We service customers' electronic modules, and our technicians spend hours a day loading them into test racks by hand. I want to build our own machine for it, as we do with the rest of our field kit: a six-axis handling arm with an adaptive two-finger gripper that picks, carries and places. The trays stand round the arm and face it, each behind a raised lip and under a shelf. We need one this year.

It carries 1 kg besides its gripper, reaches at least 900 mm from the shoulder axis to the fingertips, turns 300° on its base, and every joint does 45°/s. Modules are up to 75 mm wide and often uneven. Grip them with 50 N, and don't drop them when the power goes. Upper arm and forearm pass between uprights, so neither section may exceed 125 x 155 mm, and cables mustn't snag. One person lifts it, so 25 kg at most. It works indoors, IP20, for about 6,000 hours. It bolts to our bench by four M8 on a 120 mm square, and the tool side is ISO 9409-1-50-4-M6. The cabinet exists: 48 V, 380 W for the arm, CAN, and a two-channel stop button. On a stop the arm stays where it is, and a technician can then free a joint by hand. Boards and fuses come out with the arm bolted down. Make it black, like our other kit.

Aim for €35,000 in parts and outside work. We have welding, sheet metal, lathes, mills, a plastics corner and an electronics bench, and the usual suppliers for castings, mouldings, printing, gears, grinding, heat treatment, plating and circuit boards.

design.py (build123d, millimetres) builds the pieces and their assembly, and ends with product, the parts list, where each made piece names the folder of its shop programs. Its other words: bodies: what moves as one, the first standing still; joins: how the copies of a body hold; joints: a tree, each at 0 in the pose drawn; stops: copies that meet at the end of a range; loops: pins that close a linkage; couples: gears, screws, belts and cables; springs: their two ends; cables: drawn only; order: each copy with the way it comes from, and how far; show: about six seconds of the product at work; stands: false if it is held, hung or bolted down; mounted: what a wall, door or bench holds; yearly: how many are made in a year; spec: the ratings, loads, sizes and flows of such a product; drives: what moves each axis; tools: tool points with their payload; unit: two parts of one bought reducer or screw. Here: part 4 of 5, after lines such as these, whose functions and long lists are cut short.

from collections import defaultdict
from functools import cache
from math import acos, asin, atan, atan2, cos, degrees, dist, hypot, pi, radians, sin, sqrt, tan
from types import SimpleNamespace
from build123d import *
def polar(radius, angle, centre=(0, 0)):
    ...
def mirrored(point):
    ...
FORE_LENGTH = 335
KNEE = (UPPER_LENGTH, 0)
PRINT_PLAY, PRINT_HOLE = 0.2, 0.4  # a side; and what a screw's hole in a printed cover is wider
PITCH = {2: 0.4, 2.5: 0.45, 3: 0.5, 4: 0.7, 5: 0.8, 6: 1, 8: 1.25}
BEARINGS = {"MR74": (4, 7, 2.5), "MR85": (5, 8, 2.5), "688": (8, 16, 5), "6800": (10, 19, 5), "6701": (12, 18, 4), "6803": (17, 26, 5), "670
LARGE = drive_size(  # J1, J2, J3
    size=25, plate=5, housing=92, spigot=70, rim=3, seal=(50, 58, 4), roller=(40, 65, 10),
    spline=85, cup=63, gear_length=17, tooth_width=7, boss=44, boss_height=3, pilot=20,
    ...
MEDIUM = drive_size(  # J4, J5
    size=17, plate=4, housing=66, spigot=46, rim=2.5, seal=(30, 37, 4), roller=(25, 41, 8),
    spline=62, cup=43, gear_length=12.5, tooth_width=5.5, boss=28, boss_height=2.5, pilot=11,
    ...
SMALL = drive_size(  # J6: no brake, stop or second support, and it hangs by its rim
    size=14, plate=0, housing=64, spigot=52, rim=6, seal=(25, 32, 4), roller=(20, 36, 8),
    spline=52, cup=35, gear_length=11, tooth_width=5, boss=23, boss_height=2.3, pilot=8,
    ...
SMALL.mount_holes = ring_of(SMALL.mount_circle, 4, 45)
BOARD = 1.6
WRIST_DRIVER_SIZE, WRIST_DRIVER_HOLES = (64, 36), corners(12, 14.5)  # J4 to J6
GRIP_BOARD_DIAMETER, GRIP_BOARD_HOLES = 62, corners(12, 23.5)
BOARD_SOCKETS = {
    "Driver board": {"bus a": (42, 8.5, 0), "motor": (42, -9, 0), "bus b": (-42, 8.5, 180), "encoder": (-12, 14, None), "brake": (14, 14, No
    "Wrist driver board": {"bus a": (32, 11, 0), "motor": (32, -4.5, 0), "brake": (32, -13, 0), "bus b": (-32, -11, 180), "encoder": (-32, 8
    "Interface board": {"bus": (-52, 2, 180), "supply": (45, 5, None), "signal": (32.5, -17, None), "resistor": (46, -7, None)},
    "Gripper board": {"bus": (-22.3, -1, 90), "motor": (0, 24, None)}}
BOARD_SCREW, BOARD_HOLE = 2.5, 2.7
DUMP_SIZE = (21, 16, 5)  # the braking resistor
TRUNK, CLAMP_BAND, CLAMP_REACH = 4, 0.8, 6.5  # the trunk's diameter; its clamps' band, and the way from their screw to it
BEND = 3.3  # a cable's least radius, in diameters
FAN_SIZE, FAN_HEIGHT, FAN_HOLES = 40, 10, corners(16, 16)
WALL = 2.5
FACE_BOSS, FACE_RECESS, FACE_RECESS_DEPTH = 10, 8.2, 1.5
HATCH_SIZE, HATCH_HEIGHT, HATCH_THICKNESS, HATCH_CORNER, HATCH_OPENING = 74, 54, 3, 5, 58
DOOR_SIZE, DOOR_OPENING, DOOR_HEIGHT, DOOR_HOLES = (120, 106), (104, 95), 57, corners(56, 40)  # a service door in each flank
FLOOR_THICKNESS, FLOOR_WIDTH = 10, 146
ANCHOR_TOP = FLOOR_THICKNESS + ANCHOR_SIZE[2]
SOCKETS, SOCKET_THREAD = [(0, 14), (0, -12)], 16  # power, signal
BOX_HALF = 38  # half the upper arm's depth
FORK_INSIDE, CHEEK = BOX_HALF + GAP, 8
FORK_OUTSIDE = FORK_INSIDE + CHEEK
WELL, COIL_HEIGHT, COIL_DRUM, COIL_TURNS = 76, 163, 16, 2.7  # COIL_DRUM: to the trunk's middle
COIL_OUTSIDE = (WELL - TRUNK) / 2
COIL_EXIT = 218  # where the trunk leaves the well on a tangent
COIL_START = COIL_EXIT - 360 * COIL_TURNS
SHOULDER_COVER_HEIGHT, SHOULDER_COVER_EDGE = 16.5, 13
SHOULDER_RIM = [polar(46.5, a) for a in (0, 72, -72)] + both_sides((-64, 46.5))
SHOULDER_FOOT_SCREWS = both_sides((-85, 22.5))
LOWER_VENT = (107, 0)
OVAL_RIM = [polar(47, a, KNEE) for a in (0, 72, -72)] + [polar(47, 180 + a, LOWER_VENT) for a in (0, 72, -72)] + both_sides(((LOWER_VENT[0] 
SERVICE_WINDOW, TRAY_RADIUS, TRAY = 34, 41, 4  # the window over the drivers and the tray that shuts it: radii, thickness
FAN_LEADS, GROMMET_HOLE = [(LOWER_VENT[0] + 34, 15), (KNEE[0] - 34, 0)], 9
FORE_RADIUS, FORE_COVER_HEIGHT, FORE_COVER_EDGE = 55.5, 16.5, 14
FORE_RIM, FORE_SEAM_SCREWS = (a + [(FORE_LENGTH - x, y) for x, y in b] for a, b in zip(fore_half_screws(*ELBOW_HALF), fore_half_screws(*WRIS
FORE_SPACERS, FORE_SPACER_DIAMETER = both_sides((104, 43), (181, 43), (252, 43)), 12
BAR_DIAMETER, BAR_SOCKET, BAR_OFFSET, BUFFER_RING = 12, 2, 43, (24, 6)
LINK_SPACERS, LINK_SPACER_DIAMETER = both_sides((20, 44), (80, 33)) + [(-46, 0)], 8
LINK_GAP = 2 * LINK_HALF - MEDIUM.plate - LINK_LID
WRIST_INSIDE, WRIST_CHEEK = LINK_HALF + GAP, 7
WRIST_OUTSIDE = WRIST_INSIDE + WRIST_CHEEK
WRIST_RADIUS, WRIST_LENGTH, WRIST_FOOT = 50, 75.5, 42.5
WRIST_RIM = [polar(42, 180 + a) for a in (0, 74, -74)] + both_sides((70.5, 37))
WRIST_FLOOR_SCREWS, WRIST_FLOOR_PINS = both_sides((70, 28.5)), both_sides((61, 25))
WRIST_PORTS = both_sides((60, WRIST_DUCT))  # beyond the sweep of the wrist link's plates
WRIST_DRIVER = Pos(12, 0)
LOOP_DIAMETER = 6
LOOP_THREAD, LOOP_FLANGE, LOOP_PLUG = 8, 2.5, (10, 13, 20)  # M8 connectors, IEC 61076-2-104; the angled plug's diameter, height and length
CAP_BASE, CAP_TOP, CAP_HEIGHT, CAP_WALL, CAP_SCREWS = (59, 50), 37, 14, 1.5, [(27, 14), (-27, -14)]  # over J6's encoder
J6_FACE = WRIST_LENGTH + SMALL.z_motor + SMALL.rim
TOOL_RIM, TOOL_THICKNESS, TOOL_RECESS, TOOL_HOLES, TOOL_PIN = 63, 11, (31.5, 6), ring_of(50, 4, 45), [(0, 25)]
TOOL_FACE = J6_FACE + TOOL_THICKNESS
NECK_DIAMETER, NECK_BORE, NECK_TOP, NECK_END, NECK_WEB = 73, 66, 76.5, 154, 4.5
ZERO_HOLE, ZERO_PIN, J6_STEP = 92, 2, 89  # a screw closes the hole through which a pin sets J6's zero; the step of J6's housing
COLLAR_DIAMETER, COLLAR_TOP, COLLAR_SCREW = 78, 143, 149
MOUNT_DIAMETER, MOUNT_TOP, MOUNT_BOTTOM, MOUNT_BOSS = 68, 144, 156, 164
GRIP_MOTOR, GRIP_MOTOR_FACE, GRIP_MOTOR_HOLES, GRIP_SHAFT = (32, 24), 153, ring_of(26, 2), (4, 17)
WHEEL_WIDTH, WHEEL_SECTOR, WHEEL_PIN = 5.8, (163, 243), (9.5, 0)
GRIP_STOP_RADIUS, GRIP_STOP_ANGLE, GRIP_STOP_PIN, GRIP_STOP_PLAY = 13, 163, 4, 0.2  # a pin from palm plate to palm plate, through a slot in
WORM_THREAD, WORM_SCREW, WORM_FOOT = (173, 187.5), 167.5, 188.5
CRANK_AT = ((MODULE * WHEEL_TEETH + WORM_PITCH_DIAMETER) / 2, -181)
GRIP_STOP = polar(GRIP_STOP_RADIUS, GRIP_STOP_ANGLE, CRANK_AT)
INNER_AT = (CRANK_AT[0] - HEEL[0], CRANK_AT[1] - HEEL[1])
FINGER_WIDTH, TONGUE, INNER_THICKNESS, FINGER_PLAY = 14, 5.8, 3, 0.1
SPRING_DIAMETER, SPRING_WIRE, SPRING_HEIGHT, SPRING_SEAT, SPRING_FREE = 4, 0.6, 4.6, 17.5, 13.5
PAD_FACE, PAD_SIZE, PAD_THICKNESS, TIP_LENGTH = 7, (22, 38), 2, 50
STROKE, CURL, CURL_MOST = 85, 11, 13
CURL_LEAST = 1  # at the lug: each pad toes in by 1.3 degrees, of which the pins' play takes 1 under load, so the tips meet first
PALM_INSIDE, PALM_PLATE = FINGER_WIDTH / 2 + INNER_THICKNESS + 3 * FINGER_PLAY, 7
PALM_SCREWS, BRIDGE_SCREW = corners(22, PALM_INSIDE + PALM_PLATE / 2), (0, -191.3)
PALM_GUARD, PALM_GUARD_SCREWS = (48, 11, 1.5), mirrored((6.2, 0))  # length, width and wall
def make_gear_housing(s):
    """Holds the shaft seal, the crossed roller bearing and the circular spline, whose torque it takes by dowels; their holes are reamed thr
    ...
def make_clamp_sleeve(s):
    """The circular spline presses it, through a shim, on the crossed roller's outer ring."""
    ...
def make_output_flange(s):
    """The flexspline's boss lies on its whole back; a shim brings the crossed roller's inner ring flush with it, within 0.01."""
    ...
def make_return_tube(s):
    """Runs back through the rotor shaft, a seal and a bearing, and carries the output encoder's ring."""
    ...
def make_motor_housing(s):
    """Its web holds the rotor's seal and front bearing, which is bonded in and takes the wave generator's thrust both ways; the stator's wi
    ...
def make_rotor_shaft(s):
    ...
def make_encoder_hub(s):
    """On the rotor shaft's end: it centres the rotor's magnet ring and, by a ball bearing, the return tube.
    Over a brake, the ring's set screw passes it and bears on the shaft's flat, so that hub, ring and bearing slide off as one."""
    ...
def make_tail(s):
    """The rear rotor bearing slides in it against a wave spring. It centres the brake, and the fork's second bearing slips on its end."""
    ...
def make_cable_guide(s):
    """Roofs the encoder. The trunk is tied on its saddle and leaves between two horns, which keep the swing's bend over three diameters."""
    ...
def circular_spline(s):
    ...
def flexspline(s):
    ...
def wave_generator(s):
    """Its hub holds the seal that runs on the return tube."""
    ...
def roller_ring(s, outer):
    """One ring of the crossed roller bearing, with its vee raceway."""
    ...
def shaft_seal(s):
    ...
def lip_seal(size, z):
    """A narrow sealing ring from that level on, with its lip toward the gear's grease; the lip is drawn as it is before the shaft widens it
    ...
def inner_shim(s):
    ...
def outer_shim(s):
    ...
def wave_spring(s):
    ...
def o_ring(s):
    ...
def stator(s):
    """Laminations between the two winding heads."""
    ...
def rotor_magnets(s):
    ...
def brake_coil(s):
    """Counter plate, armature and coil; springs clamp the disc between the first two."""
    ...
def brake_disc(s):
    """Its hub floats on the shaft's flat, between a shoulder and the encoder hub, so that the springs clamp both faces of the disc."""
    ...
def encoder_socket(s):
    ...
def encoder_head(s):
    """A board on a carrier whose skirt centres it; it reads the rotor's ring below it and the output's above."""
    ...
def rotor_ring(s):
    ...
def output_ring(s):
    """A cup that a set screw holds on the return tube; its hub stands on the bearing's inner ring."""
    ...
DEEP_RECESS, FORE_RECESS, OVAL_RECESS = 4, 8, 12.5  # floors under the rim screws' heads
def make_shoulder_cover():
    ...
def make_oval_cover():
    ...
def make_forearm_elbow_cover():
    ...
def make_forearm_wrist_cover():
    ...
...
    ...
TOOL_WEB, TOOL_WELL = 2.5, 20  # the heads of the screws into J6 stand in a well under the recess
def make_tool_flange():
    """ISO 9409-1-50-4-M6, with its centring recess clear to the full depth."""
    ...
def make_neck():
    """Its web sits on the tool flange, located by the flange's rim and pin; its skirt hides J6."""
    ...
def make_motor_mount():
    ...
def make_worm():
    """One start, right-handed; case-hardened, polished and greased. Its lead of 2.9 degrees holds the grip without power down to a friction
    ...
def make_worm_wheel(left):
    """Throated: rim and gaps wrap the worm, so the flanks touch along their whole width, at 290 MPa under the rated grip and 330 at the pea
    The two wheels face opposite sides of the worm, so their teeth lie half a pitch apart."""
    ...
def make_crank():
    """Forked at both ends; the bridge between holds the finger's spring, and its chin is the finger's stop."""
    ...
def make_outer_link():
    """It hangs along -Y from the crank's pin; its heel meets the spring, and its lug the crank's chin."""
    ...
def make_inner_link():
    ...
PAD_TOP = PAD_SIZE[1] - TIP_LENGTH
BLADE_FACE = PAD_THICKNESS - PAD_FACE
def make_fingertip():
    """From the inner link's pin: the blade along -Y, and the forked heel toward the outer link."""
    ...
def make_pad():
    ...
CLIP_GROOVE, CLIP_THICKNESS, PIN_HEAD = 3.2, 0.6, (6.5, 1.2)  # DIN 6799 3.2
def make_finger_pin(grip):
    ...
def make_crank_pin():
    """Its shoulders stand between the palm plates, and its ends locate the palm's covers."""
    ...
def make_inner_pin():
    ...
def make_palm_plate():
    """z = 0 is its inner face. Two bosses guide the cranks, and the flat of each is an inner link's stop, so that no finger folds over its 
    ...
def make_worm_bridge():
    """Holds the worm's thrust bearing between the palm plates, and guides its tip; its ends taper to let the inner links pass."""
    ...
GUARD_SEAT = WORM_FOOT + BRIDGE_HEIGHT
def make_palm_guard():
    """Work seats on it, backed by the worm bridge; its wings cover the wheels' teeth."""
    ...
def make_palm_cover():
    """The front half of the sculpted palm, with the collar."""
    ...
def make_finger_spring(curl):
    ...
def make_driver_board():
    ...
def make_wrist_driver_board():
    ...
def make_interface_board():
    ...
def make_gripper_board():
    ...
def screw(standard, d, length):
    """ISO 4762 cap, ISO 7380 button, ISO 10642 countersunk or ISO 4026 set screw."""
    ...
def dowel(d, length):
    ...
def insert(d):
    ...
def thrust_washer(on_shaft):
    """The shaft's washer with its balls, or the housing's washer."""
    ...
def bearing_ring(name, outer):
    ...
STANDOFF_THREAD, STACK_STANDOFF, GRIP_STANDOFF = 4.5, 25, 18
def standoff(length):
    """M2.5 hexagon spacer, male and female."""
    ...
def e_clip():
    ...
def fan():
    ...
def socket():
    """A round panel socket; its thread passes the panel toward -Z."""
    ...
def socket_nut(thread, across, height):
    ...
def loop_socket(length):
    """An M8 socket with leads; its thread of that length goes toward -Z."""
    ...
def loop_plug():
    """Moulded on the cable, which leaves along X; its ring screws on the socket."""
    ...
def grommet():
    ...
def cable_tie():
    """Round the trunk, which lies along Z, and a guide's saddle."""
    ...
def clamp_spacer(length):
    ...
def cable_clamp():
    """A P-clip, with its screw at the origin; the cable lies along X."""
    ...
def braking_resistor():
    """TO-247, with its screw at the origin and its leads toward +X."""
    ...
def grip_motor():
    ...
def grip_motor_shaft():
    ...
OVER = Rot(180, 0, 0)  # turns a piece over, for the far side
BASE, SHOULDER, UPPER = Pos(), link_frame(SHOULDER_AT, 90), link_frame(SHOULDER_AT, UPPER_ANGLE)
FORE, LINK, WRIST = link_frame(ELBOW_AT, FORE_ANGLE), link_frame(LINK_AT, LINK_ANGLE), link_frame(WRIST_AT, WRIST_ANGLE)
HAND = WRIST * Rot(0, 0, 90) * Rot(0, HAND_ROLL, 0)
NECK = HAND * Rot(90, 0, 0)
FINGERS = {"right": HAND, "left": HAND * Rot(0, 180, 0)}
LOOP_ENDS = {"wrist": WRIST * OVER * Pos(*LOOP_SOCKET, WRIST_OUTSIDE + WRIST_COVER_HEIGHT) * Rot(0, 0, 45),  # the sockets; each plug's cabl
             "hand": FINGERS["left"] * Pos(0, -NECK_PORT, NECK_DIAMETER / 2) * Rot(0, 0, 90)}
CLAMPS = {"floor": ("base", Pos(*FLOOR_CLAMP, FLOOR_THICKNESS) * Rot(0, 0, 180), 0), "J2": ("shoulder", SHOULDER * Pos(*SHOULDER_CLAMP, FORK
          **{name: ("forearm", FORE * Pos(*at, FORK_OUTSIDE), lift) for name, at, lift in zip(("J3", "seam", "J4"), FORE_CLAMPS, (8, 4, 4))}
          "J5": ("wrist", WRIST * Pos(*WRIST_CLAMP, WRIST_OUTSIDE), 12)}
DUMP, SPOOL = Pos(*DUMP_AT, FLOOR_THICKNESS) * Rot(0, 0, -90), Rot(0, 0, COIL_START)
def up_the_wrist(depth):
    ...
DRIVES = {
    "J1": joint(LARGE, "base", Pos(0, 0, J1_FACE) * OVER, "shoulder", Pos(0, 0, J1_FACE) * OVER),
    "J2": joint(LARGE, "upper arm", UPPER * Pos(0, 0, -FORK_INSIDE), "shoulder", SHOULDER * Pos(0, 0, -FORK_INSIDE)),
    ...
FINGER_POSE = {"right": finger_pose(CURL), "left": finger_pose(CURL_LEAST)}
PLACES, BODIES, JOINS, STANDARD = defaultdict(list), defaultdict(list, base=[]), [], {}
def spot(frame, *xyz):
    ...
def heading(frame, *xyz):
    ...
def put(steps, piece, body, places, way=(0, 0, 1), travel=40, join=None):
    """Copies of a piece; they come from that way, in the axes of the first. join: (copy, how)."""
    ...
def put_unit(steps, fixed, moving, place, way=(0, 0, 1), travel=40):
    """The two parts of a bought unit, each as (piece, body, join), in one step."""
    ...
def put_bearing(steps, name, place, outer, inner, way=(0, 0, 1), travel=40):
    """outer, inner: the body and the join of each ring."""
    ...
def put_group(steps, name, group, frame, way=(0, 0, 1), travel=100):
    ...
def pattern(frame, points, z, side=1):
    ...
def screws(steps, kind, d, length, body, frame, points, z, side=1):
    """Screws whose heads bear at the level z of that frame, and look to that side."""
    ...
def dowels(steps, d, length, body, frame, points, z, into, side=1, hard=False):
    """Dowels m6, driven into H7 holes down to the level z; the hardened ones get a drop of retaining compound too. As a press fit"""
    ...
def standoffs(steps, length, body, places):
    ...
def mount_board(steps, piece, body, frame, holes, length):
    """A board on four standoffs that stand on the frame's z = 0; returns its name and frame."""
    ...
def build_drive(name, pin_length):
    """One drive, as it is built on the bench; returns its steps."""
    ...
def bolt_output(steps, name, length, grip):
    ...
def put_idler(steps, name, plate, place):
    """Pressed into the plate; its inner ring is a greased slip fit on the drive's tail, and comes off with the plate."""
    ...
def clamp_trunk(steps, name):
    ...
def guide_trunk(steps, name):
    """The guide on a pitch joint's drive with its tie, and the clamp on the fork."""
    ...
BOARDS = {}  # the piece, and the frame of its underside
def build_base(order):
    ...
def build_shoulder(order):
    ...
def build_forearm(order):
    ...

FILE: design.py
def build_wrist(order):
    body, front, rear, floor, cheek = "wrist", WRIST * Pos(0, 0, WRIST_INSIDE), WRIST * OVER * Pos(0, 0, WRIST_INSIDE), [], []
    j, underside = DRIVES["J6"], up_the_wrist(WRIST_LENGTH)
    put(order, "Rear wrist cheek", body, rear)
    bolt_output(order, "J5", 12, WRIST_CHEEK)
    block = put(floor, "Wrist floor", body, underside)
    put_group(floor, "J6", build_drive("J6", 8), j.place, (0, 0, -1))
    screws(floor, "Cap", SMALL.mount_screw, 16, body, underside, SMALL.mount_holes, WRIST_FLOOR_WEB)
    put(floor, "Encoder cap", body, underside * Pos(0, 0, WRIST_FLOOR_HEIGHT))
    screws(floor, "Cap", 2, 6, body, underside, CAP_SCREWS, WRIST_FLOOR_HEIGHT + 2)
    put_group(order, "wrist floor", floor, WRIST, (1, 0, 0), 60)
    put_idler(cheek, "J5", put(cheek, "Front wrist cheek", body, front), front)
    put_group(order, "front wrist cheek", cheek, front, travel=40)
    for side, plate in ((rear, "Rear wrist cheek-1"), (front, "Front wrist cheek-1")):
        put(order, "Cable bush", body, pattern(side, WRIST_PORTS, 0), travel=15, join=(plate, "glue"))
        dowels(order, 2.5, 10, body, side, WRIST_FLOOR_PINS, -4, block)
        screws(order, "Countersunk", 4, 14, body, side, WRIST_FLOOR_SCREWS, WRIST_CHEEK)
    BOARDS["J6"] = mount_board(order, "Wrist driver board", body, rear * WRIST_DRIVER * Pos(0, 0, WRIST_CHEEK), WRIST_DRIVER_HOLES, 5)
    put(order, "Tool flange", "hand", NECK * Pos(0, 0, J6_FACE))
    bolt_output(order, "J6", 8, TOOL_WEB)


LONG_GRIP = FINGER_WIDTH + 2 * (INNER_THICKNESS + FINGER_PLAY)
GRIPPER = defaultdict(SimpleNamespace)


def pin_joint(steps, piece, body, frame, at, grip, front):
    """A headed pin from the front, with its clip behind."""
    place = frame * Pos(*at) * Rot(0, 0 if front > 0 else 180, 0) * Pos(0, 0, grip / 2)
    put(steps, piece, body, place, travel=30)
    put(steps, "E-clip", body, place * Pos(0, 0, -grip - FINGER_PLAY - CLIP_THICKNESS) * Rot(0, 0, 90), (-1, 0, 0), 6)


def build_finger(side):
    frame, pose, g, steps, front = FINGERS[side], FINGER_POSE[side], GRIPPER[side], [], 1 if side == "right" else -1
    crank_at, tip_at = frame * Pos(*CRANK_AT), frame * Pos(*pose.tip) * Rot(0, 0, pose.lean)
    g.crank = put(steps, "Crank", f"{side} crank", crank_at)
    g.wheel = put(steps, f"{side.title()} worm wheel", f"{side} crank", crank_at, (-1, 0, 0))
    dowels(steps, 3, FINGER_WIDTH, f"{side} crank", crank_at, [WHEEL_PIN], -FINGER_WIDTH / 2, g.wheel)
    g.seat = crank_at * Pos(SPRING_SEAT, SPRING_HEIGHT) * Rot(0, 90, 0)
    g.spring = put(steps, f"{side.title()} finger spring", f"{side} crank", g.seat)
    g.outer = put(steps, "Outer link", f"{side} outer link", frame * Pos(*pose.knuckle) * Rot(0, 0, pose.curl), (1, 0, 0))
    pin_joint(steps, "Finger pin", f"{side} crank", frame, pose.knuckle, FINGER_WIDTH, front)
    g.tip = put(steps, "Fingertip", f"{side} fingertip", tip_at, (-1, -1, 0))
    pin_joint(steps, "Finger pin", f"{side} fingertip", frame, pose.heel, FINGER_WIDTH, front)
    g.pad = put(steps, "Pad", f"{side} fingertip", tip_at * Pos(BLADE_FACE, PAD_TOP - PAD_SIZE[1] / 2) * Rot(0, -90, 0), join=(g.tip, "glue"))
    return steps


def build_palm_plate(face):
    """A palm plate with an inner link of each finger; face 1 is the front."""
    steps = []
    plate = put(steps, "Palm plate", "hand", HAND * Rot(0, 0 if face > 0 else 180, 0) * Pos(0, 0, PALM_INSIDE))
    for side, frame in FINGERS.items():
        place = frame * Pos(*INNER_AT) * Rot(0, 0, FINGER_POSE[side].inner) * (Pos() if (face > 0) == (side == "right") else OVER) * Pos(0, 0, FINGER_WIDTH / 2)
        put(steps, "Inner link", f"{side} inner link", place * Pos(0, 0, FINGER_PLAY), (0, 0, -1))
        put(steps, "Inner link pin", "hand", place, (0, 0, -1), join=(plate, "press"))
    return steps


def build_palm():
    steps, worm, bridge, g, motor_at = [], [], [], GRIPPER["palm"], NECK * Pos(0, 0, GRIP_MOTOR_FACE)
    mount = put(steps, "Motor mount", "hand", NECK)
    put_bearing(steps, "688", NECK * Pos(0, 0, MOUNT_BOSS - BEARINGS["688"][2]), ("hand", (mount, "press")), ("worm", ("Worm-1", "press")))
    g.worm = put(worm, "Worm", "worm", NECK)
    # The thrust bearing comes apart. Its shaft washer is pressed on while the bare worm stands on the anvil, so no force passes its balls.
    put(worm, "Thrust bearing shaft washer", "worm", NECK * Pos(0, 0, WORM_FOOT), join=(g.worm, "press"))
    put_group(steps, "worm", worm, NECK, travel=40)
    g.motor = put_unit(steps, ("Gripper motor", "hand", None), ("Gripper motor shaft", "worm", None), motor_at, (0, 0, -1), 50)
    screws(steps, "Cap", 2.5, 8, "hand", NECK, GRIP_MOTOR_HOLES, MOUNT_BOTTOM)
    screws(steps, "Set", 3, 4, "worm", HAND, [(0, -WORM_SCREW)], GRIP_SHAFT[0] / 2 - 0.5 + 4)
    holder = put(bridge, "Worm bridge", "hand", NECK * Pos(0, 0, WORM_FOOT))
    put(bridge, "Thrust bearing housing washer", "hand", NECK * Pos(0, 0, WORM_FOOT), (0, 0, -1), join=(holder, "press"))
    put_group(steps, "worm bridge", bridge, NECK, travel=20)
    put_group(steps, "rear palm plate", build_palm_plate(-1), HAND, (0, 0, -1), 30)
    for side, frame in FINGERS.items():
        put_group(steps, f"{side} finger", build_finger(side), frame, (1, 0, 0), 60)
    put(steps, "Crank pin", "hand", pattern(HAND, mirrored(CRANK_AT), 0), travel=45)
    put_group(steps, "front palm plate", build_palm_plate(1), HAND, travel=30)
    screws(steps, "Cap", 3, 20, "hand", NECK, PALM_SCREWS, MOUNT_TOP, -1)
    for side, at in zip(FINGERS, mirrored(GRIP_STOP)):
        GRIPPER[side].stop = dowels(steps, GRIP_STOP_PIN, 30, "hand", HAND, [at], -15, "Palm plate-2", hard=True)
    put(steps, "Palm guard", "hand", NECK, travel=60)
    screws(steps, "Cap", 2, 6, "hand", NECK, PALM_GUARD_SCREWS, GUARD_SEAT + 2)
    for side, frame in FINGERS.items():
        screws(steps, "Countersunk", 2.5, 12, "hand", frame, [BRIDGE_SCREW], PALM_INSIDE + PALM_PLATE)
        pin_joint(steps, "Fingertip pin", f"{side} inner link", frame, FINGER_POSE[side].tip, LONG_GRIP, 1 if side == "right" else -1)
    BOARDS["gripper"] = "Gripper board", (board := NECK * Pos(0, 0, MOUNT_TOP - GRIP_STANDOFF - BOARD))
    standoffs(steps, GRIP_STANDOFF, "hand", pattern(NECK, GRIP_BOARD_HOLES, MOUNT_TOP, -1))
    put(steps, "Gripper board", "hand", board, (0, 0, -1))
    screws(steps, "Button", BOARD_SCREW, 5, "hand", board, GRIP_BOARD_HOLES, 0, -1)
    return steps


def build_gripper(order):
    dowels(order, 6, 12, "hand", NECK, TOOL_PIN, TOOL_FACE - 7.5, "Tool flange-1")
    put(order, "Neck", "hand", NECK, travel=50)
    screws(order, "Countersunk", 6, 12, "hand", NECK, TOOL_HOLES, TOOL_FACE + NECK_WEB)
    screws(order, "Neck", 3, 6, "hand", HAND, [(0, -ZERO_HOLE)], NECK_DIAMETER / 2)
    put(order, "Neck socket", "hand", LOOP_ENDS["hand"], travel=12)
    put_group(order, "palm", build_palm(), NECK, travel=45)
    for frame in FINGERS.values():
        screws(order, "Countersunk", 3, 8, "hand", frame * Rot(0, 90, 0), [(0, -COLLAR_SCREW)], NECK_DIAMETER / 2)
    for frame in FINGERS.values():
        put(order, "Palm cover", "hand", frame * Rot(90, 0, 0), (0, 1, 0), 50)
        screws(order, "Neck", 3, 10, "hand", frame, [(0, -COLLAR_SCREW)], COLLAR_DIAMETER / 2 - 0.8)


def guide_cables(order):
    for name in ("J2", "J3", "J4", "J5"):
        guide_trunk(order, name)
    clamp_trunk(order, "seam")

def fit_covers(order):
    for door in (side_of_base(90).location, side_of_base(270).location):
        put(order, "Service door", "base", door * Pos(0, 0, HATCH_SEAT))
        screws(order, "Cap", 2, 5, "base", door, DOOR_HOLES, HATCH_SEAT + HATCH_THICKNESS / 2)
    for turn in (Pos(), OVER):
        at = SHOULDER * turn * Pos(0, 0, FORK_OUTSIDE)
        put(order, "Shoulder cover", "shoulder", at)
        screws(order, "Cap", 3, 10, "shoulder", at, SHOULDER_RIM, DEEP_RECESS)
        screws(order, "Button", 4, 20, "shoulder", at, SHOULDER_FOOT_SCREWS, SHOULDER_COVER_HEIGHT - FACE_RECESS_DEPTH)
        at = UPPER * turn * Pos(0, 0, BOX_HALF)
        put(order, "Oval cover", "upper arm", at)
        screws(order, "Rim", 3, 16, "upper arm", at, OVAL_RIM, OVAL_RECESS)
        at = FORE * turn * Pos(0, 0, FORK_OUTSIDE)
        put(order, "Forearm elbow cover", "forearm", at)
        put(order, "Forearm wrist cover", "forearm", at * Pos(FORE_LENGTH, 0) * Rot(0, 0, 180))
        screws(order, "Rim", 3, 16, "forearm", at, FORE_RIM, FORE_RECESS)
        screws(order, "Button", 4, 20, "forearm", at, FORE_SEAM_SCREWS, FORE_COVER_HEIGHT - FACE_RECESS_DEPTH)
        at = WRIST * turn * Pos(0, 0, WRIST_OUTSIDE)
        if turn is OVER:
            lid = []
            put(lid, "Rear wrist cover", "wrist", at)
            put(lid, "Wrist socket", "wrist", LOOP_ENDS["wrist"], travel=12)
            put(lid, "Wrist socket nut", "wrist", LOOP_ENDS["wrist"] * Pos(0, 0, -WALL) * OVER, travel=10)
            put_group(order, "rear wrist cover", lid, at, travel=40)
        else:
            put(order, "Front wrist cover", "wrist", at)
        screws(order, "Cap", 3, 10, "wrist", at, WRIST_RIM, DEEP_RECESS)
    for body, place in LOOP_ENDS.items():
        put(order, "Loop plug", body, place * Pos(0, 0, LOOP_FLANGE), travel=12)


ORDER = []
for stage in (build_base, build_shoulder, build_forearm, build_wrist, build_gripper, guide_cables, fit_covers):
    stage(ORDER)


def copies(piece, shape):
    return [place * shape for place in PLACES[piece]]


# The trunk is high-flex cores in a PUR sleeve: 2 x 0.75 mm2 (from J3 on: 2 x 0.5), 3 x 0.14 mm2 and a twisted pair.
SUPPLY_LEAD, SIGNAL, PIGTAIL = 5, 4.5, 2.5  # 2 x 1.0 mm2; 8 x 0.14 mm2; four loose leads of 0.22 mm2
MOTOR_LEAD, WRIST_MOTOR_LEAD, ENCODER_LEAD, PAIR, FAN_LEAD = 3, 2.5, 2, 1.5, 1  # 3 x 0.5 mm2; 3 x 0.34 mm2; 8 x AWG 32; 2 x AWG 28; AWG 28
PLUG_HEIGHTS = {"supply": 10, "signal": 6, "resistor": 7}  # of the upright sockets that stand higher than the rest
FAN_BIGHT, LEAST_BEND, CLAMP_AXIS = 50, BEND * TRUNK, CLAMP_BAND + TRUNK / 2


def facing(frame, at, way):
    return frame * Plane(origin=at, z_dir=way).location


def plug(board, name):
    piece, frame = BOARDS[board]
    x, y, angle = BOARD_SOCKETS[piece][name]
    return facing(frame, (x, y, BOARD + PLUG_HEIGHTS.get(name, 4.6)), (0, 0, 1)) if angle is None else facing(frame, (x, y, BOARD + 2.6), (*polar(1, angle), 0))


def lead_of(name, part):
    """Where a lead leaves a drive's motor, brake or encoder."""
    j = DRIVES[name]
    s, aside = j.s, j.s.cable_slot / 2 - 2.2
    if part == "encoder":
        return facing(j.place * encoder_socket(s), (0, -3.5, 1.6), (0, -1, 0))
    radius, y, z = (s.stator[1] / 2 - 2, -aside, s.z_tail - 3.7) if part == "motor" else (s.brake / 2, -aside, s.z_brake + 2)
    return facing(j.place, (sqrt(radius ** 2 - y ** 2), y, z), (1, 0, 0))


def passing(body, point, way):
    return [body, [round(v, 3) for v in point], [round(v, 4) for v in way]]


def stretch(d, body, frame, start, first, corners, last, end):
    """A cable's way on one body: straight out of the start, round the corners, straight into the end."""
    ends = [(place * Pos(0, 0, length)).position for place, length in ((start, first), (end, last))]
    points = [start.position, ends[0], *[(frame * Pos(*p)).position for p in corners], ends[1], end.position] if first else [start.position, *[(frame * Pos(*p)).position for p in corners], end.position]
    ways = [(b - a).normalized() for a, b in zip(points, points[1:])]
    out = [(points[0], ways[0])]
    for corner, a, b in zip(points[1:], ways, ways[1:]):
        half = radians(a.get_angle(b)) / 2
        if half > 0.01:
            reach, rise = BEND * d * tan(half), BEND * d * (1 / cos(half) - 1)
            out += [(corner - a * reach, a), (corner + (b - a).normalized() * rise, (a + b).normalized()), (corner + b * reach, b)]
    kept = out[:1]
    for point, way in out[1:]:
        if min((point - kept[-1][0]).length, (point - points[-1]).length) > 0.4 * d:
            kept.append((point, way))
    return [passing(body, point, way) for point, way in kept + [(points[-1], ways[-1])]]


def cable(d, *runs, finish="black rubber"):
    """runs: stretches, or lists of the points that it passes. Between two runs it is free to bend or twist with the joint."""
    return {"d": d, "finish": finish, "through": [point for run in runs for point in (run if isinstance(run, list) else stretch(d, *run))]}


def in_clamp(name, way):
    """Where the trunk leaves a clamp: forward (1) or backward (-1)."""
    _, place, lift = CLAMPS[name]
    return facing(place, (4 * way, CLAMP_REACH, lift + CLAMP_AXIS), (way, 0, 0))


def in_throat(name):
    """Where the trunk leaves a guide's saddle for the horns, looking back."""
    j = DRIVES[name]
    return facing(j.place, (j.s.throat, 0, j.s.z_trunk), PLUS_X)


def gripped(*names):
    """The trunk's way into and out of each of these clamps."""
    return [passing(CLAMPS[name][0], in_clamp(name, way).position, heading(CLAMPS[name][1], 1, 0, 0)) for name in names for way in (-1, 1)]


def bow(name, along, aside):
    """The crest of the trunk's slack between a guide and the fork's clamp, from the joint's axis."""
    j = DRIVES[name]
    return [passing(j.output, spot(j.output_place, along, aside, j.s.z_trunk + PRINT_PLAY), heading(j.output_place, 1, 0, 0))]


def clock_spring():
    """Through the spool's channel, and in a spiral out to the well's wall. It winds and unwinds by 200 degrees each way; drawn at J1's zero"""
    channel = [passing("base", edge @ t, edge % t) for edge in (SPOOL * spool_way()).order_edges() for t in (0, 0.5)]
    count, spread = round(8 * COIL_TURNS), COIL_OUTSIDE - COIL_DRUM
    turns = []
    for share in (k / count for k in range(count)):
        radius, angle = COIL_DRUM + spread * share, COIL_START + 360 * COIL_TURNS * share
        slant = degrees(atan2(spread, 2 * pi * COIL_TURNS * radius)) if share else 0
        turns.append(passing("base" if share < 0.5 else "shoulder", (*polar(radius, angle), COIL_HEIGHT), (*polar(1, angle + 90 - slant), 0)))
    return channel + turns


def loop_end(body):
    return facing(LOOP_ENDS[body], (LOOP_PLUG[2], 0, LOOP_FLANGE + LOOP_PLUG[1]), (1, 0, 0))


def fan_leads(board, vent, hole):
    """Plus and minus, side by side, from a fan through its grommet to the driver. Their bight lets the tray be held 80 clear while they are plugged."""
    way, end = 1 if hole[0] > vent[0] else -1, plug(board, "fan")
    start = facing(UPPER, (vent[0] + way * FAN_SIZE / 2, hole[1], BOX_HALF + TRAY + 5), (way, 0, 0))
    bight = [(*hole, 31), *[(hole[0] + way * FAN_BIGHT, hole[1], z) for z in (31, 22)]]
    path = lambda shift: ("upper arm", shift * UPPER, shift * start, abs(hole[0] - vent[0]) - FAN_SIZE / 2, bight, 9, shift * end)
    return [cable(FAN_LEAD, path(Pos(Vector(heading(UPPER, 0, side, 0)) * FAN_LEAD * 0.6)), finish=finish) for side, finish in ((1, "red plastic"), (-1, "black plastic"))]


PLUS_X, PLUS_Z, MINUS_Z = (1, 0, 0), (0, 0, 1), (0, 0, -1)
PANEL = side_of_base(180).location * Pos(0, 0, HATCH_SEAT + PANEL_THICKNESS - 13)
J3_HEAD = UPPER * J3_IN_UPPER
# At J2 to J5 the trunk is tied to a guide on the drive and clamped on the fork. It crosses the axis between them, and is 2 to 3 longer than the straight way,
# which is the longest: 59.5, 75, 68 and 49.5. Over the whole range it bends to no less than 14, 17, 12.5 and 12.3.
CABLES = [
    cable(SUPPLY_LEAD, ("base", BASE, facing(PANEL, (*SOCKETS[0], 0), MINUS_Z), 10, [(27, 39, 72), (50, 16, 72), (50, -11, 63)], 20, plug("interface", "supply"))),  # supply, from its socket to the interface board
    cable(SIGNAL, ("base", BASE, facing(PANEL, (*SOCKETS[1], 0), MINUS_Z), 9, [(18, 41, 44), (42, 11, 47), (38, -33, 48)], 23, plug("interface", "signal"))),  # CAN bus and stop circuit, from their socket
    cable(WRIST_MOTOR_LEAD, ("base", BASE, facing(DUMP, (DUMP_SIZE[0] - 5, 0, DUMP_SIZE[2] / 2), PLUS_X), 9, [(65, -39, 39)], 15.5, plug("interface", "resistor"))),  # braking resistor
    cable(TRUNK, ("base", BASE, plug("interface", "bus"), 16, [], 26, plug("J1", "bus b"))),  # trunk to J1
    cable(TRUNK,  # trunk through J1's core tube and clock spring to J2
          ("base", BASE, plug("J1", "bus a"), 28.5, [], 15.5, in_clamp("floor", -1)),
          ("base", BASE, in_clamp("floor", 1), 0, [(0, 0, FLOOR_THICKNESS + CLAMP_AXIS)], 0, Pos(0, 0, ANCHOR_TOP + 2)),
          clock_spring(),
          ("shoulder", BASE, Pos(*polar(COIL_OUTSIDE, COIL_EXIT), COIL_HEIGHT), 0, [(0, in_clamp("J2", -1).position.Y, COIL_HEIGHT)], 0, in_clamp("J2", -1)),
          gripped("J2")[1:], bow("J2", -15, -6.2),
          ("upper arm", UPPER, in_throat("J2"), LEAST_BEND, [(28.2, 0, 29)], 8, plug("J2", "bus a"))),
    cable(TRUNK, ("upper arm", UPPER, plug("J2", "bus b"), 9, [], 13, plug("J3", "bus b"))),  # trunk to J3
    cable(TRUNK,  # trunk through the elbow and along the forearm to J4
          ("upper arm", J3_HEAD, plug("J3", "bus a"), 7, [(50, -1, 28), (28.2, 0, 28)], LEAST_BEND, in_throat("J3")),
          bow("J3", 22, 10.5), gripped("J3", "seam", "J4"), bow("J4", -21, 8.5),
          ("wrist link", LINK, in_throat("J4"), LEAST_BEND, [(20.2, 0, 21), (45, -6, 20), (37, -47, 21)], 15, plug("J4", "bus b"))),
    cable(TRUNK, ("wrist link", LINK, plug("J4", "bus a"), 14, [], 14, plug("J5", "bus a"))),  # trunk to J5
    cable(TRUNK,  # trunk through J5 and the wrist's duct to J6
          ("wrist link", LINK, plug("J5", "bus b"), 14, [(71, -45, 19), (59, -8, 19), (85.8, 0, 21)], LEAST_BEND, in_throat("J5")),
          bow("J5", 16.5, 7), gripped("J5")[:1],
          ("wrist", WRIST, in_clamp("J5", 1), 13.3, [(61, 35, 53.3), (60, 35, -47.7)], 16, plug("J6", "bus a"))),
    cable(PIGTAIL, ("wrist", WRIST, plug("J6", "bus b"), 11, [(-30, -22, -43)], 10, facing(LOOP_ENDS["wrist"], (0, 0, -WALL - 2), MINUS_Z))),  # to the wrist's socket
    cable(MOTOR_LEAD, ("base", BASE, lead_of("J1", "motor"), 14, [(55, 17, 42)], 10, plug("J1", "motor"))),  # J1 motor
    cable(PAIR, ("base", BASE, lead_of("J1", "brake"), 19.5, [(25.5, 25, 43.5)], 13.5, plug("J1", "brake"))),  # J1 brake
    cable(ENCODER_LEAD, ("base", BASE, lead_of("J1", "encoder"), 6, [(20, -22, 33), (22, -8, 27), (11, 21, 28)], 9, plug("J1", "encoder"))),  # J1 encoder
    cable(MOTOR_LEAD, ("upper arm", UPPER, lead_of("J2", "motor"), 16, [(57, 1, 22)], 9, plug("J2", "motor"))),  # J2 motor
    cable(PAIR, ("upper arm", UPPER, lead_of("J2", "brake"), 16, [(60, -9, 26)], 4, plug("J2", "brake"))),  # J2 brake
    cable(ENCODER_LEAD, ("upper arm", UPPER, lead_of("J2", "encoder"), 13, [(19, 20, 49), (26, 8, 47), (32, 6, 33), (49, 17, 29), (98, 12, 25)], 7, plug("J2", "encoder"))),  # J2 encoder
    cable(MOTOR_LEAD, ("upper arm", J3_HEAD, lead_of("J3", "motor"), 15, [(54, 6, 16)], 9, plug("J3", "motor"))),  # J3 motor
    cable(PAIR, ("upper arm", J3_HEAD, lead_of("J3", "brake"), 16, [(61, -9, 26)], 5, plug("J3", "brake"))),  # J3 brake
    cable(ENCODER_LEAD, ("upper arm", J3_HEAD, lead_of("J3", "encoder"), 13, [(20, 22, 50), (26, 8, 49), (33, 6, 32), (49, 18, 30), (99, 13, 25)], 7, plug("J3", "encoder"))),  # J3 encoder
    cable(WRIST_MOTOR_LEAD, ("wrist link", LINK, lead_of("J4", "motor"), 7, [(42, 42, 17)], 10, plug("J4", "motor"))),  # J4 motor
    cable(PAIR, ("wrist link", LINK, lead_of("J4", "brake"), 3, [(22, -5.5, 24), (33, -6.5, 17), (58, 5, 19), (71, 39, 21)], 7, plug("J4", "brake"))),  # J4 brake
    cable(ENCODER_LEAD, ("wrist link", LINK, lead_of("J4", "encoder"), 8, [(12, 15.5, 46), (19.3, 4.8, 45), (19.5, 4.8, 24), (33, 7, 25.5), (33, -18, 25), (31, -40, 11)], 8, plug("J4", "encoder"))),  # J4 encoder
    cable(WRIST_MOTOR_LEAD, ("wrist link", LINK, lead_of("J5", "motor"), 12, [(65, 39, 14)], 9, plug("J5", "motor"))),  # J5 motor
    cable(PAIR, ("wrist link", LINK, lead_of("J5", "brake"), 3, [(83, 6, 24), (73, 6, 21), (72, 15, 21), (72, 38, 13)], 6, plug("J5", "brake"))),  # J5 brake
    cable(ENCODER_LEAD, ("wrist link", LINK, lead_of("J5", "encoder"), 8, [(94, -15.5, 46), (86.7, -4.8, 45), (86, -6, 22), (72, -5, 26), (65, -31, 22), (47, -41, 7)], 7, plug("J5", "encoder"))),  # J5 encoder
    cable(WRIST_MOTOR_LEAD, ("wrist", WRIST, lead_of("J6", "motor"), 17, [(57.5, -33, -49.5), (55.5, -2.5, -52)], 5, plug("J6", "motor"))),  # J6 motor
    cable(ENCODER_LEAD, ("wrist", WRIST, lead_of("J6", "encoder"), 14, [(49, -18, 6), (58, -23, 1), (61, -37, -3), (61, -37, -45), (22, -23, -47.5), (-28, -23, -50)], 8, plug("J6", "encoder"))),  # J6 encoder
    cable(ENCODER_LEAD, ("hand", NECK, facing(NECK, (GRIP_MOTOR[0] / 2, 0, 136), PLUS_X), 10, [(20, 15, 139)], 8, plug("gripper", "motor"))),  # gripper motor and its encoder
    cable(PIGTAIL,  # from the neck's socket; its bight pays out while the palm is held 45 outside the neck and plugged
          ("hand", NECK, facing(LOOP_ENDS["hand"], (0, 0, (NECK_BORE - NECK_DIAMETER) / 2), MINUS_Z), 13.5, [(-19, -17, 137), (-27, 0, 138), (-11, 16, 142.3)], 21, plug("gripper", "bus"))),
    *fan_leads("J2", LOWER_VENT, FAN_LEADS[0]),
    *fan_leads("J3", KNEE, FAN_LEADS[1]),
    cable(LOOP_DIAMETER,  # the cordset to the gripper; its bight stands behind the wrist, and gives the length to wind half round the neck either way
          ("wrist", WRIST, loop_end("wrist"), 7.5, [(50, -51, -76), (84, -53.5, -76), (110, -45.5, -86), (136.5, -23, -114)], 23, facing(WRIST, (97.5, 1, -98.5), MINUS_Z)),
          ("hand", WRIST, facing(WRIST, (95, -3.5, -76.5), PLUS_Z), 10.5, [], 20, loop_end("hand"))),
]

if __name__ == "__main__":
    assembly = Compound(children=[
        *copies("Floor plate", make_floor_plate()),  # Floor plate
        *copies("Post", make_post()),  # Post
        *copies("Driver board", make_driver_board()),  # Driver board
        *copies("Interface board", make_interface_board()),  # Interface board
        *copies("Deck", make_deck()),  # Deck
        *copies("Stop arm", make_stop_arm()),  # Stop arm
        *copies("Gear housing 25", make_gear_housing(LARGE)),  # Gear housing 25
        *copies("Output flange 25", make_output_flange(LARGE)),  # Output flange 25
        *copies("Clamp sleeve 25", make_clamp_sleeve(LARGE)),  # Clamp sleeve 25
        *copies("Return tube 25", make_return_tube(LARGE)),  # Return tube 25
        *copies("Rotor shaft 25", make_rotor_shaft(LARGE)),  # Rotor shaft 25
        *copies("Motor housing 25", make_motor_housing(LARGE)),  # Motor housing 25
        *copies("Tail 25", make_tail(LARGE)),  # Tail 25
        *copies("Encoder hub 25", make_encoder_hub(LARGE)),  # Encoder hub 25
        *copies("Base shell", make_base_shell()),  # Base shell
        *copies("Connector panel", make_connector_panel()),  # Connector panel
        *copies("Hatch", make_hatch()),  # Hatch
        *copies("Service door", make_service_door()),  # Service door
        *copies("Driver sled", make_sled("Driver")),  # Driver sled
        *copies("Interface sled", make_sled("Interface")),  # Interface sled
        *copies("Tube anchor", make_tube_anchor()),  # Tube anchor
        *copies("Core tube", make_core_tube()),  # Core tube
        *copies("Coil spool", make_coil_spool()),  # Coil spool
        *copies("Turntable", make_turntable()),  # Turntable
        *copies("Shoulder buffer", make_shoulder_buffer()),  # Shoulder buffer
        *copies("Rear shoulder cheek", make_rear_shoulder_cheek()),  # Rear shoulder cheek
        *copies("Upper arm rear plate", make_upper_arm_rear_plate()),  # Upper arm rear plate
        *copies("Outer web", make_web("Outer web")),  # Outer web
        *copies("Inner web", make_web("Inner web")),  # Inner web
        *copies("Outer knee web", make_web("Outer knee web")),  # Outer knee web
        *copies("Inner knee web", make_web("Inner knee web")),  # Inner knee web
        *copies("Upper arm wall", make_upper_arm_wall()),  # Upper arm wall
        *copies("Knee wall", make_knee_wall()),  # Knee wall
        *copies("Upper arm front plate", make_upper_arm_front_plate()),  # Upper arm front plate
        *copies("Fan tray", make_fan_tray()),  # Fan tray
        *copies("Front shoulder cheek", make_front_shoulder_cheek()),  # Front shoulder cheek
        *copies("Rear forearm plate", make_rear_forearm_plate()),  # Rear forearm plate
        *copies("Forearm spacer", make_spacer(FORE_SPACER_DIAMETER, 2 * FORK_INSIDE, 5)),  # Forearm spacer
        *copies("Stop bar", make_spacer(BAR_DIAMETER, BAR_LENGTH, 5)),  # Stop bar
        *copies("Elbow buffer", make_elbow_buffer()),  # Elbow buffer
        *copies("Forearm wall", make_forearm_wall()),  # Forearm wall
        *copies("Wrist link rear plate", make_wrist_link_rear_plate()),  # Wrist link rear plate
        *copies("Gear housing 17", make_gear_housing(MEDIUM)),  # Gear housing 17
        *copies("Output flange 17", make_output_flange(MEDIUM)),  # Output flange 17
        *copies("Clamp sleeve 17", make_clamp_sleeve(MEDIUM)),  # Clamp sleeve 17
        *copies("Return tube 17", make_return_tube(MEDIUM)),  # Return tube 17
        *copies("Rotor shaft 17", make_rotor_shaft(MEDIUM)),  # Rotor shaft 17
        *copies("Motor housing 17", make_motor_housing(MEDIUM)),  # Motor housing 17
        *copies("Tail 17", make_tail(MEDIUM)),  # Tail 17
        *copies("Encoder hub 17", make_encoder_hub(MEDIUM)),  # Encoder hub 17
        *copies("Wrist link spacer", make_spacer(LINK_SPACER_DIAMETER, LINK_GAP, 3)),  # Wrist link spacer
        *copies("Wrist link wall", make_wrist_link_wall()),  # Wrist link wall
        *copies("Wrist link end wall", make_wrist_link_end_wall()),  # Wrist link end wall
        *copies("Wrist link front plate", make_wrist_link_front_plate()),  # Wrist link front plate
        *copies("Board drawer", make_board_drawer()),  # Board drawer
        *copies("Wrist driver board", make_wrist_driver_board()),  # Wrist driver board
        *copies("Wrist link door", make_wrist_link_door()),  # Wrist link door
        *copies("Drawer door", make_drawer_door()),  # Drawer door
        *copies("Wrist hub", make_wrist_hub()),  # Wrist hub
        *copies("Bearing spacer", make_bearing_spacer()),  # Bearing spacer
        *copies("Front forearm plate", make_front_forearm_plate()),  # Front forearm plate
        *copies("Rear wrist cheek", make_rear_wrist_cheek()),  # Rear wrist cheek
        *copies("Wrist floor", make_wrist_floor()),  # Wrist floor
        *copies("Encoder cap", make_encoder_cap()),  # Encoder cap
        *copies("Gear housing 14", make_gear_housing(SMALL)),  # Gear housing 14
        *copies("Output flange 14", make_output_flange(SMALL)),  # Output flange 14
        *copies("Clamp sleeve 14", make_clamp_sleeve(SMALL)),  # Clamp sleeve 14
        *copies("Return tube 14", make_return_tube(SMALL)),  # Return tube 14
        *copies("Rotor shaft 14", make_rotor_shaft(SMALL)),  # Rotor shaft 14
        *copies("Motor housing 14", make_motor_housing(SMALL)),  # Motor housing 14
        *copies("Tail 14", make_tail(SMALL)),  # Tail 14
        *copies("Encoder hub 14", make_encoder_hub(SMALL)),  # Encoder hub 14
        *copies("Front wrist cheek", make_front_wrist_cheek()),  # Front wrist cheek
        *copies("Cable bush", make_cable_bush()),  # Cable bush
        *copies("Cable guide 25", make_cable_guide(LARGE)),  # Cable guide 25
        *copies("Cable guide 17", make_cable_guide(MEDIUM)),  # Cable guide 17
        *copies("Tool flange", make_tool_flange()),  # Tool flange
        *copies("Neck", make_neck()),  # Neck
        *copies("Motor mount", make_motor_mount()),  # Motor mount
        *copies("Worm", make_worm()),  # Worm
        *copies("Worm bridge", make_worm_bridge()),  # Worm bridge
        *copies("Palm guard", make_palm_guard()),  # Palm guard
        *copies("Palm plate", make_palm_plate()),  # Palm plate
        *copies("Inner link", make_inner_link()),  # Inner link
        *copies("Inner link pin", make_inner_pin()),  # Inner link pin
        *copies("Crank", make_crank()),  # Crank
        *copies("Right worm wheel", make_worm_wheel(left=False)),  # Right worm wheel
        *copies("Right finger spring", make_finger_spring(CURL)),  # Right finger spring
        *copies("Outer link", make_outer_link()),  # Outer link
        *copies("Finger pin", make_finger_pin(FINGER_WIDTH)),  # Finger pin
        *copies("Fingertip", make_fingertip()),  # Fingertip
        *copies("Pad", make_pad()),  # Pad
        *copies("Left worm wheel", make_worm_wheel(left=True)),  # Left worm wheel
        *copies("Left finger spring", make_finger_spring(CURL_LEAST)),  # Left finger spring
        *copies("Crank pin", make_crank_pin()),  # Crank pin
        *copies("Fingertip pin", make_finger_pin(LONG_GRIP)),  # Fingertip pin
        *copies("Gripper board", make_gripper_board()),  # Gripper board
        *copies("Palm cover", make_palm_cover()),  # Palm cover
        *copies("Shoulder cover", make_shoulder_cover()),  # Shoulder cover
        *copies("Oval cover", make_oval_cover()),  # Oval cover
        *copies("Forearm elbow cover", make_forearm_elbow_cover()),  # Forearm elbow cover
        *copies("Forearm wrist cover", make_forearm_wrist_cover()),  # Forearm wrist cover
        *copies("Front wrist cover", make_front_wrist_cover()),  # Front wrist cover
        *copies("Rear wrist cover", make_rear_wrist_cover()),  # Rear wrist cover
        *copies("Crossed roller 25 outer ring", roller_ring(LARGE, outer=True)),  # Crossed roller 25 outer ring
        *copies("Crossed roller 25 inner ring", roller_ring(LARGE, outer=False)),  # Crossed roller 25 inner ring
        *copies("Shaft seal 25", shaft_seal(LARGE)),  # Shaft seal 25
        *copies("Inner shim 25", inner_shim(LARGE)),  # Inner shim 25
        *copies("Outer shim 25", outer_shim(LARGE)),  # Outer shim 25
        *copies("Rotor seal 25", lip_seal(LARGE.rotor_seal, LARGE.z_rotor_seal)),  # Rotor seal 25
        *copies("Tube seal 25", lip_seal(LARGE.tube_seal, LARGE.z_tube_seal)),  # Tube seal 25
        *copies("Wave spring 25", wave_spring(LARGE)),  # Wave spring 25
        *copies("Flexspline J1", flexspline(LARGE)),  # Flexspline J1
        *copies("Circular spline J1", circular_spline(LARGE)),  # Circular spline J1
        *copies("Rotor 25", rotor_magnets(LARGE)),  # Rotor 25
        *copies("Bearing 6803 outer ring", bearing_ring("6803", outer=True)),  # Bearing 6803 outer ring
        *copies("Bearing 6803 inner ring", bearing_ring("6803", outer=False)),  # Bearing 6803 inner ring
        *copies("Stator 25", stator(LARGE)),  # Stator 25
        *copies("Wave generator J1", wave_generator(LARGE)),  # Wave generator J1
        *copies("O-ring 25", o_ring(LARGE)),  # O-ring 25
        *copies("Brake 25 coil", brake_coil(LARGE)),  # Brake 25 coil
        *copies("Brake 25 disc", brake_disc(LARGE)),  # Brake 25 disc
        *copies("Rotor encoder ring 25", rotor_ring(LARGE)),  # Rotor encoder ring 25
        *copies("Bearing 6701 outer ring", bearing_ring("6701", outer=True)),  # Bearing 6701 outer ring
        *copies("Bearing 6701 inner ring", bearing_ring("6701", outer=False)),  # Bearing 6701 inner ring
        *copies("Encoder head 25", encoder_head(LARGE)),  # Encoder head 25
        *copies("Output encoder ring 25", output_ring(LARGE)),  # Output encoder ring 25
        *copies("Power socket", socket()),  # Power socket
        *copies("Signal socket", socket()),  # Signal socket
        *copies("Socket nut", socket_nut(SOCKET_THREAD, 19, 3)),  # Socket nut
        *copies("Braking resistor", braking_resistor()),  # Braking resistor
        *copies("Cable clamp", cable_clamp()),  # Cable clamp
        *copies("Flexspline J2", flexspline(LARGE)),  # Flexspline J2
        *copies("Circular spline J2", circular_spline(LARGE)),  # Circular spline J2
        *copies("Wave generator J2", wave_generator(LARGE)),  # Wave generator J2

        *copies("Flexspline J3", flexspline(LARGE)),  # Flexspline J3
        *copies("Circular spline J3", circular_spline(LARGE)),  # Circular spline J3
        *copies("Wave generator J3", wave_generator(LARGE)),  # Wave generator J3
        *copies("Plate grommet", grommet()),  # Plate grommet
        *copies("Fan", fan()),  # Fan
        *copies("Bearing 6713 outer ring", bearing_ring("6713", outer=True)),  # Bearing 6713 outer ring
        *copies("Bearing 6713 inner ring", bearing_ring("6713", outer=False)),  # Bearing 6713 inner ring
        *copies("Cable tie", cable_tie()),  # Cable tie
        *copies("Clamp spacer 4", clamp_spacer(4)),  # Clamp spacer 4
        *copies("Clamp spacer 8", clamp_spacer(8)),  # Clamp spacer 8
        *copies("Clamp spacer 12", clamp_spacer(12)),  # Clamp spacer 12
        *copies("Crossed roller 17 outer ring", roller_ring(MEDIUM, outer=True)),  # Crossed roller 17 outer ring
        *copies("Crossed roller 17 inner ring", roller_ring(MEDIUM, outer=False)),  # Crossed roller 17 inner ring
        *copies("Shaft seal 17", shaft_seal(MEDIUM)),  # Shaft seal 17
        *copies("Inner shim 17", inner_shim(MEDIUM)),  # Inner shim 17
        *copies("Outer shim 17", outer_shim(MEDIUM)),  # Outer shim 17
        *copies("Rotor seal 17", lip_seal(MEDIUM.rotor_seal, MEDIUM.z_rotor_seal)),  # Rotor seal 17
        *copies("Tube seal 17", lip_seal(MEDIUM.tube_seal, MEDIUM.z_tube_seal)),  # Tube seal 17
        *copies("Wave spring 17", wave_spring(MEDIUM)),  # Wave spring 17
        *copies("Flexspline J4", flexspline(MEDIUM)),  # Flexspline J4
        *copies("Circular spline J4", circular_spline(MEDIUM)),  # Circular spline J4
        *copies("Rotor 17", rotor_magnets(MEDIUM)),  # Rotor 17
        *copies("Bearing 6800 outer ring", bearing_ring("6800", outer=True)),  # Bearing 6800 outer ring
        *copies("Bearing 6800 inner ring", bearing_ring("6800", outer=False)),  # Bearing 6800 inner ring
        *copies("Stator 17", stator(MEDIUM)),  # Stator 17
        *copies("Wave generator J4", wave_generator(MEDIUM)),  # Wave generator J4
        *copies("O-ring 17", o_ring(MEDIUM)),  # O-ring 17
        *copies("Brake 17 coil", brake_coil(MEDIUM)),  # Brake 17 coil
        *copies("Brake 17 disc", brake_disc(MEDIUM)),  # Brake 17 disc
        *copies("Rotor encoder ring 17", rotor_ring(MEDIUM)),  # Rotor encoder ring 17
        *copies("Bearing MR85 outer ring", bearing_ring("MR85", outer=True)),  # Bearing MR85 outer ring
        *copies("Bearing MR85 inner ring", bearing_ring("MR85", outer=False)),  # Bearing MR85 inner ring
        *copies("Encoder head 17", encoder_head(MEDIUM)),  # Encoder head 17
        *copies("Output encoder ring 17", output_ring(MEDIUM)),  # Output encoder ring 17
        *copies("Flexspline J5", flexspline(MEDIUM)),  # Flexspline J5
        *copies("Circular spline J5", circular_spline(MEDIUM)),  # Circular spline J5
        *copies("Wave generator J5", wave_generator(MEDIUM)),  # Wave generator J5
        *copies("Bearing 6709 outer ring", bearing_ring("6709", outer=True)),  # Bearing 6709 outer ring
        *copies("Bearing 6709 inner ring", bearing_ring("6709", outer=False)),  # Bearing 6709 inner ring
        *copies("Crossed roller 14 outer ring", roller_ring(SMALL, outer=True)),  # Crossed roller 14 outer ring
        *copies("Crossed roller 14 inner ring", roller_ring(SMALL, outer=False)),  # Crossed roller 14 inner ring
        *copies("Shaft seal 14", shaft_seal(SMALL)),  # Shaft seal 14
        *copies("Inner shim 14", inner_shim(SMALL)),  # Inner shim 14
        *copies("Outer shim 14", outer_shim(SMALL)),  # Outer shim 14
        *copies("Rotor seal 14", lip_seal(SMALL.rotor_seal, SMALL.z_rotor_seal)),  # Rotor seal 14
        *copies("Tube seal 14", lip_seal(SMALL.tube_seal, SMALL.z_tube_seal)),  # Tube seal 14
        *copies("Wave spring 14", wave_spring(SMALL)),  # Wave spring 14
        *copies("Flexspline J6", flexspline(SMALL)),  # Flexspline J6
        *copies("Circular spline J6", circular_spline(SMALL)),  # Circular spline J6
        *copies("Rotor 14", rotor_magnets(SMALL)),  # Rotor 14
        *copies("Bearing 688 outer ring", bearing_ring("688", outer=True)),  # Bearing 688 outer ring
        *copies("Bearing 688 inner ring", bearing_ring("688", outer=False)),  # Bearing 688 inner ring
        *copies("Stator 14", stator(SMALL)),  # Stator 14
        *copies("Wave generator J6", wave_generator(SMALL)),  # Wave generator J6
        *copies("O-ring 14", o_ring(SMALL)),  # O-ring 14
        *copies("Rotor encoder ring 14", rotor_ring(SMALL)),  # Rotor encoder ring 14
        *copies("Bearing MR74 outer ring", bearing_ring("MR74", outer=True)),  # Bearing MR74 outer ring
        *copies("Bearing MR74 inner ring", bearing_ring("MR74", outer=False)),  # Bearing MR74 inner ring
        *copies("Encoder head 14", encoder_head(SMALL)),  # Encoder head 14
        *copies("Output encoder ring 14", output_ring(SMALL)),  # Output encoder ring 14
        *copies("Wrist socket", loop_socket(WALL + 3)),  # Wrist socket
        *copies("Wrist socket nut", socket_nut(LOOP_THREAD, 11, 2)),  # Wrist socket nut
        *copies("Neck socket", loop_socket((NECK_DIAMETER - NECK_BORE) / 2)),  # Neck socket
        *copies("Loop plug", loop_plug()),  # Loop plug
        *copies("Gripper motor", grip_motor()),  # Gripper motor
        *copies("Gripper motor shaft", grip_motor_shaft()),  # Gripper motor shaft
        *copies("Thrust bearing housing washer", thrust_washer(on_shaft=False)),  # Thrust bearing housing washer
        *copies("Thrust bearing shaft washer", thrust_washer(on_shaft=True)),  # Thrust bearing shaft washer
        *copies("E-clip", e_clip()),  # E-clip
        *copies("Button screw M4x20", screw("ISO7380", 4, 20)),  # Button screw M4x20
        *copies("Button screw M2.5x5", screw("ISO7380", 2.5, 5)),  # Button screw M2.5x5
        *copies("Cap screw M2.5x25", screw("ISO4762", 2.5, 25)),  # Cap screw M2.5x25
        *copies("Cap screw M2.5x35", screw("ISO4762", 2.5, 35)),  # Cap screw M2.5x35
        *copies("Cap screw M2.5x40", screw("ISO4762", 2.5, 40)),  # Cap screw M2.5x40
        *copies("Cap screw M2.5x5", screw("ISO4762", 2.5, 5)),  # Cap screw M2.5x5
        *copies("Cap screw M2.5x8", screw("ISO4762", 2.5, 8)),  # Cap screw M2.5x8
        *copies("Cap screw M2x10", screw("ISO4762", 2, 10)),  # Cap screw M2x10
        *copies("Cap screw M2x12", screw("ISO4762", 2, 12)),  # Cap screw M2x12
        *copies("Cap screw M2x22", screw("ISO4762", 2, 22)),  # Cap screw M2x22
        *copies("Cap screw M2x5", screw("ISO4762", 2, 5)),  # Cap screw M2x5
        *copies("Cap screw M2x6", screw("ISO4762", 2, 6)),  # Cap screw M2x6
        *copies("Cap screw M3x10", screw("ISO4762", 3, 10)),  # Cap screw M3x10
        *copies("Cap screw M3x12", screw("ISO4762", 3, 12)),  # Cap screw M3x12
        *copies("Cap screw M3x14", screw("ISO4762", 3, 14)),  # Cap screw M3x14
        *copies("Cap screw M3x16", screw("ISO4762", 3, 16)),  # Cap screw M3x16
        *copies("Cap screw M3x20", screw("ISO4762", 3, 20)),  # Cap screw M3x20
        *copies("Cap screw M3x22", screw("ISO4762", 3, 22)),  # Cap screw M3x22
        *copies("Cap screw M3x50", screw("ISO4762", 3, 50)),  # Cap screw M3x50
        *copies("Cap screw M3x6", screw("ISO4762", 3, 6)),  # Cap screw M3x6
        *copies("Cap screw M3x8", screw("ISO4762", 3, 8)),  # Cap screw M3x8
        *copies("Cap screw M5x10", screw("ISO4762", 5, 10)),  # Cap screw M5x10
        *copies("Cap screw M5x16", screw("ISO4762", 5, 16)),  # Cap screw M5x16
        *copies("Cap screw M5x20", screw("ISO4762", 5, 20)),  # Cap screw M5x20
        *copies("Cap screw M5x25", screw("ISO4762", 5, 25)),  # Cap screw M5x25
        *copies("Countersunk screw M2.5x12", screw("ISO10642", 2.5, 12)),  # Countersunk screw M2.5x12
        *copies("Countersunk screw M2.5x16", screw("ISO10642", 2.5, 16)),  # Countersunk screw M2.5x16
        *copies("Countersunk screw M3x10", screw("ISO10642", 3, 10)),  # Countersunk screw M3x10
        *copies("Countersunk screw M3x8", screw("ISO10642", 3, 8)),  # Countersunk screw M3x8
        *copies("Countersunk screw M4x12", screw("ISO10642", 4, 12)),  # Countersunk screw M4x12
        *copies("Countersunk screw M4x14", screw("ISO10642", 4, 14)),  # Countersunk screw M4x14
        *copies("Countersunk screw M4x16", screw("ISO10642", 4, 16)),  # Countersunk screw M4x16
        *copies("Countersunk screw M5x16", screw("ISO10642", 5, 16)),  # Countersunk screw M5x16
        *copies("Countersunk screw M6x12", screw("ISO10642", 6, 12)),  # Countersunk screw M6x12
        *copies("Countersunk screw M6x20", screw("ISO10642", 6, 20)),  # Countersunk screw M6x20
        *copies("Dowel 2.5x10", dowel(2.5, 10)),  # Dowel 2.5x10
        *copies("Dowel 2.5x20", dowel(2.5, 20)),  # Dowel 2.5x20
        *copies("Dowel 2x8", dowel(2, 8)),  # Dowel 2x8
        *copies("Dowel 3x14", dowel(3, 14)),  # Dowel 3x14
        *copies("Dowel 3x8", dowel(3, 8)),  # Dowel 3x8
        *copies("Dowel 4x12", dowel(4, 12)),  # Dowel 4x12
        *copies("Dowel 4x16", dowel(4, 16)),  # Dowel 4x16
        *copies("Dowel 5x10", dowel(5, 10)),  # Dowel 5x10
        *copies("Dowel 5x12", dowel(5, 12)),  # Dowel 5x12
        *copies("Dowel 6x12", dowel(6, 12)),  # Dowel 6x12
        *copies("Hardened dowel 2.5x6", dowel(2.5, 6)),  # Hardened dowel 2.5x6
        *copies("Hardened dowel 2x6", dowel(2, 6)),  # Hardened dowel 2x6
        *copies("Hardened dowel 4x14", dowel(4, 14)),  # Hardened dowel 4x14
        *copies("Hardened dowel 4x30", dowel(4, 30)),  # Hardened dowel 4x30
        *copies("Hardened dowel 4x8", dowel(4, 8)),  # Hardened dowel 4x8
        *copies("Hardened dowel 5x12", dowel(5, 12)),  # Hardened dowel 5x12
        *copies("Insert M2", insert(2)),  # Insert M2
        *copies("Insert M2.5", insert(2.5)),  # Insert M2.5
        *copies("Insert M3", insert(3)),  # Insert M3
        *copies("Neck screw M3x10", screw("ISO7380", 3, 10)),  # Neck screw M3x10
        *copies("Neck screw M3x6", screw("ISO7380", 3, 6)),  # Neck screw M3x6
        *copies("Rim screw M3x16", screw("ISO4762", 3, 16)),  # Rim screw M3x16
        *copies("Set screw M2x5", screw("ISO4026", 2, 5)),  # Set screw M2x5
        *copies("Set screw M2x8", screw("ISO4026", 2, 8)),  # Set screw M2x8
        *copies("Set screw M3x4", screw("ISO4026", 3, 4)),  # Set screw M3x4
        *copies("Standoff M2.5x18", standoff(18)),  # Standoff M2.5x18
        *copies("Standoff M2.5x25", standoff(25)),  # Standoff M2.5x25
        *copies("Standoff M2.5x40", standoff(40)),  # Standoff M2.5x40
        *copies("Standoff M2.5x5", standoff(5)),  # Standoff M2.5x5
    ])

# ================================================================ product
ALUMINIUM, BLACK_ANODISED, BLACK_PAINT = "aluminium 6061-T6", "#222326 anodised", "#222326 paint"
BEARING_GRAMS = {"MR74": 0.3, "MR85": 0.4, "688": 3.8, "6800": 5.6, "6701": 3.2, "6803": 8, "6709": 26, "6713": 70}


def made(material, finish, *names):
    return {name: {"folder": name.lower().replace(" ", "_"), "material": material, "finish": finish} for name in names}


def bought(name, material, grams, finish=None, **more):
    return {"bought": name, "material": material, "grams": grams, **({"finish": finish} if finish else {}), **more}


def tapping(d, start, end):
    return {"male": False, "d": d, "pitch": PITCH[d], "from": list(start), "to": list(end)}
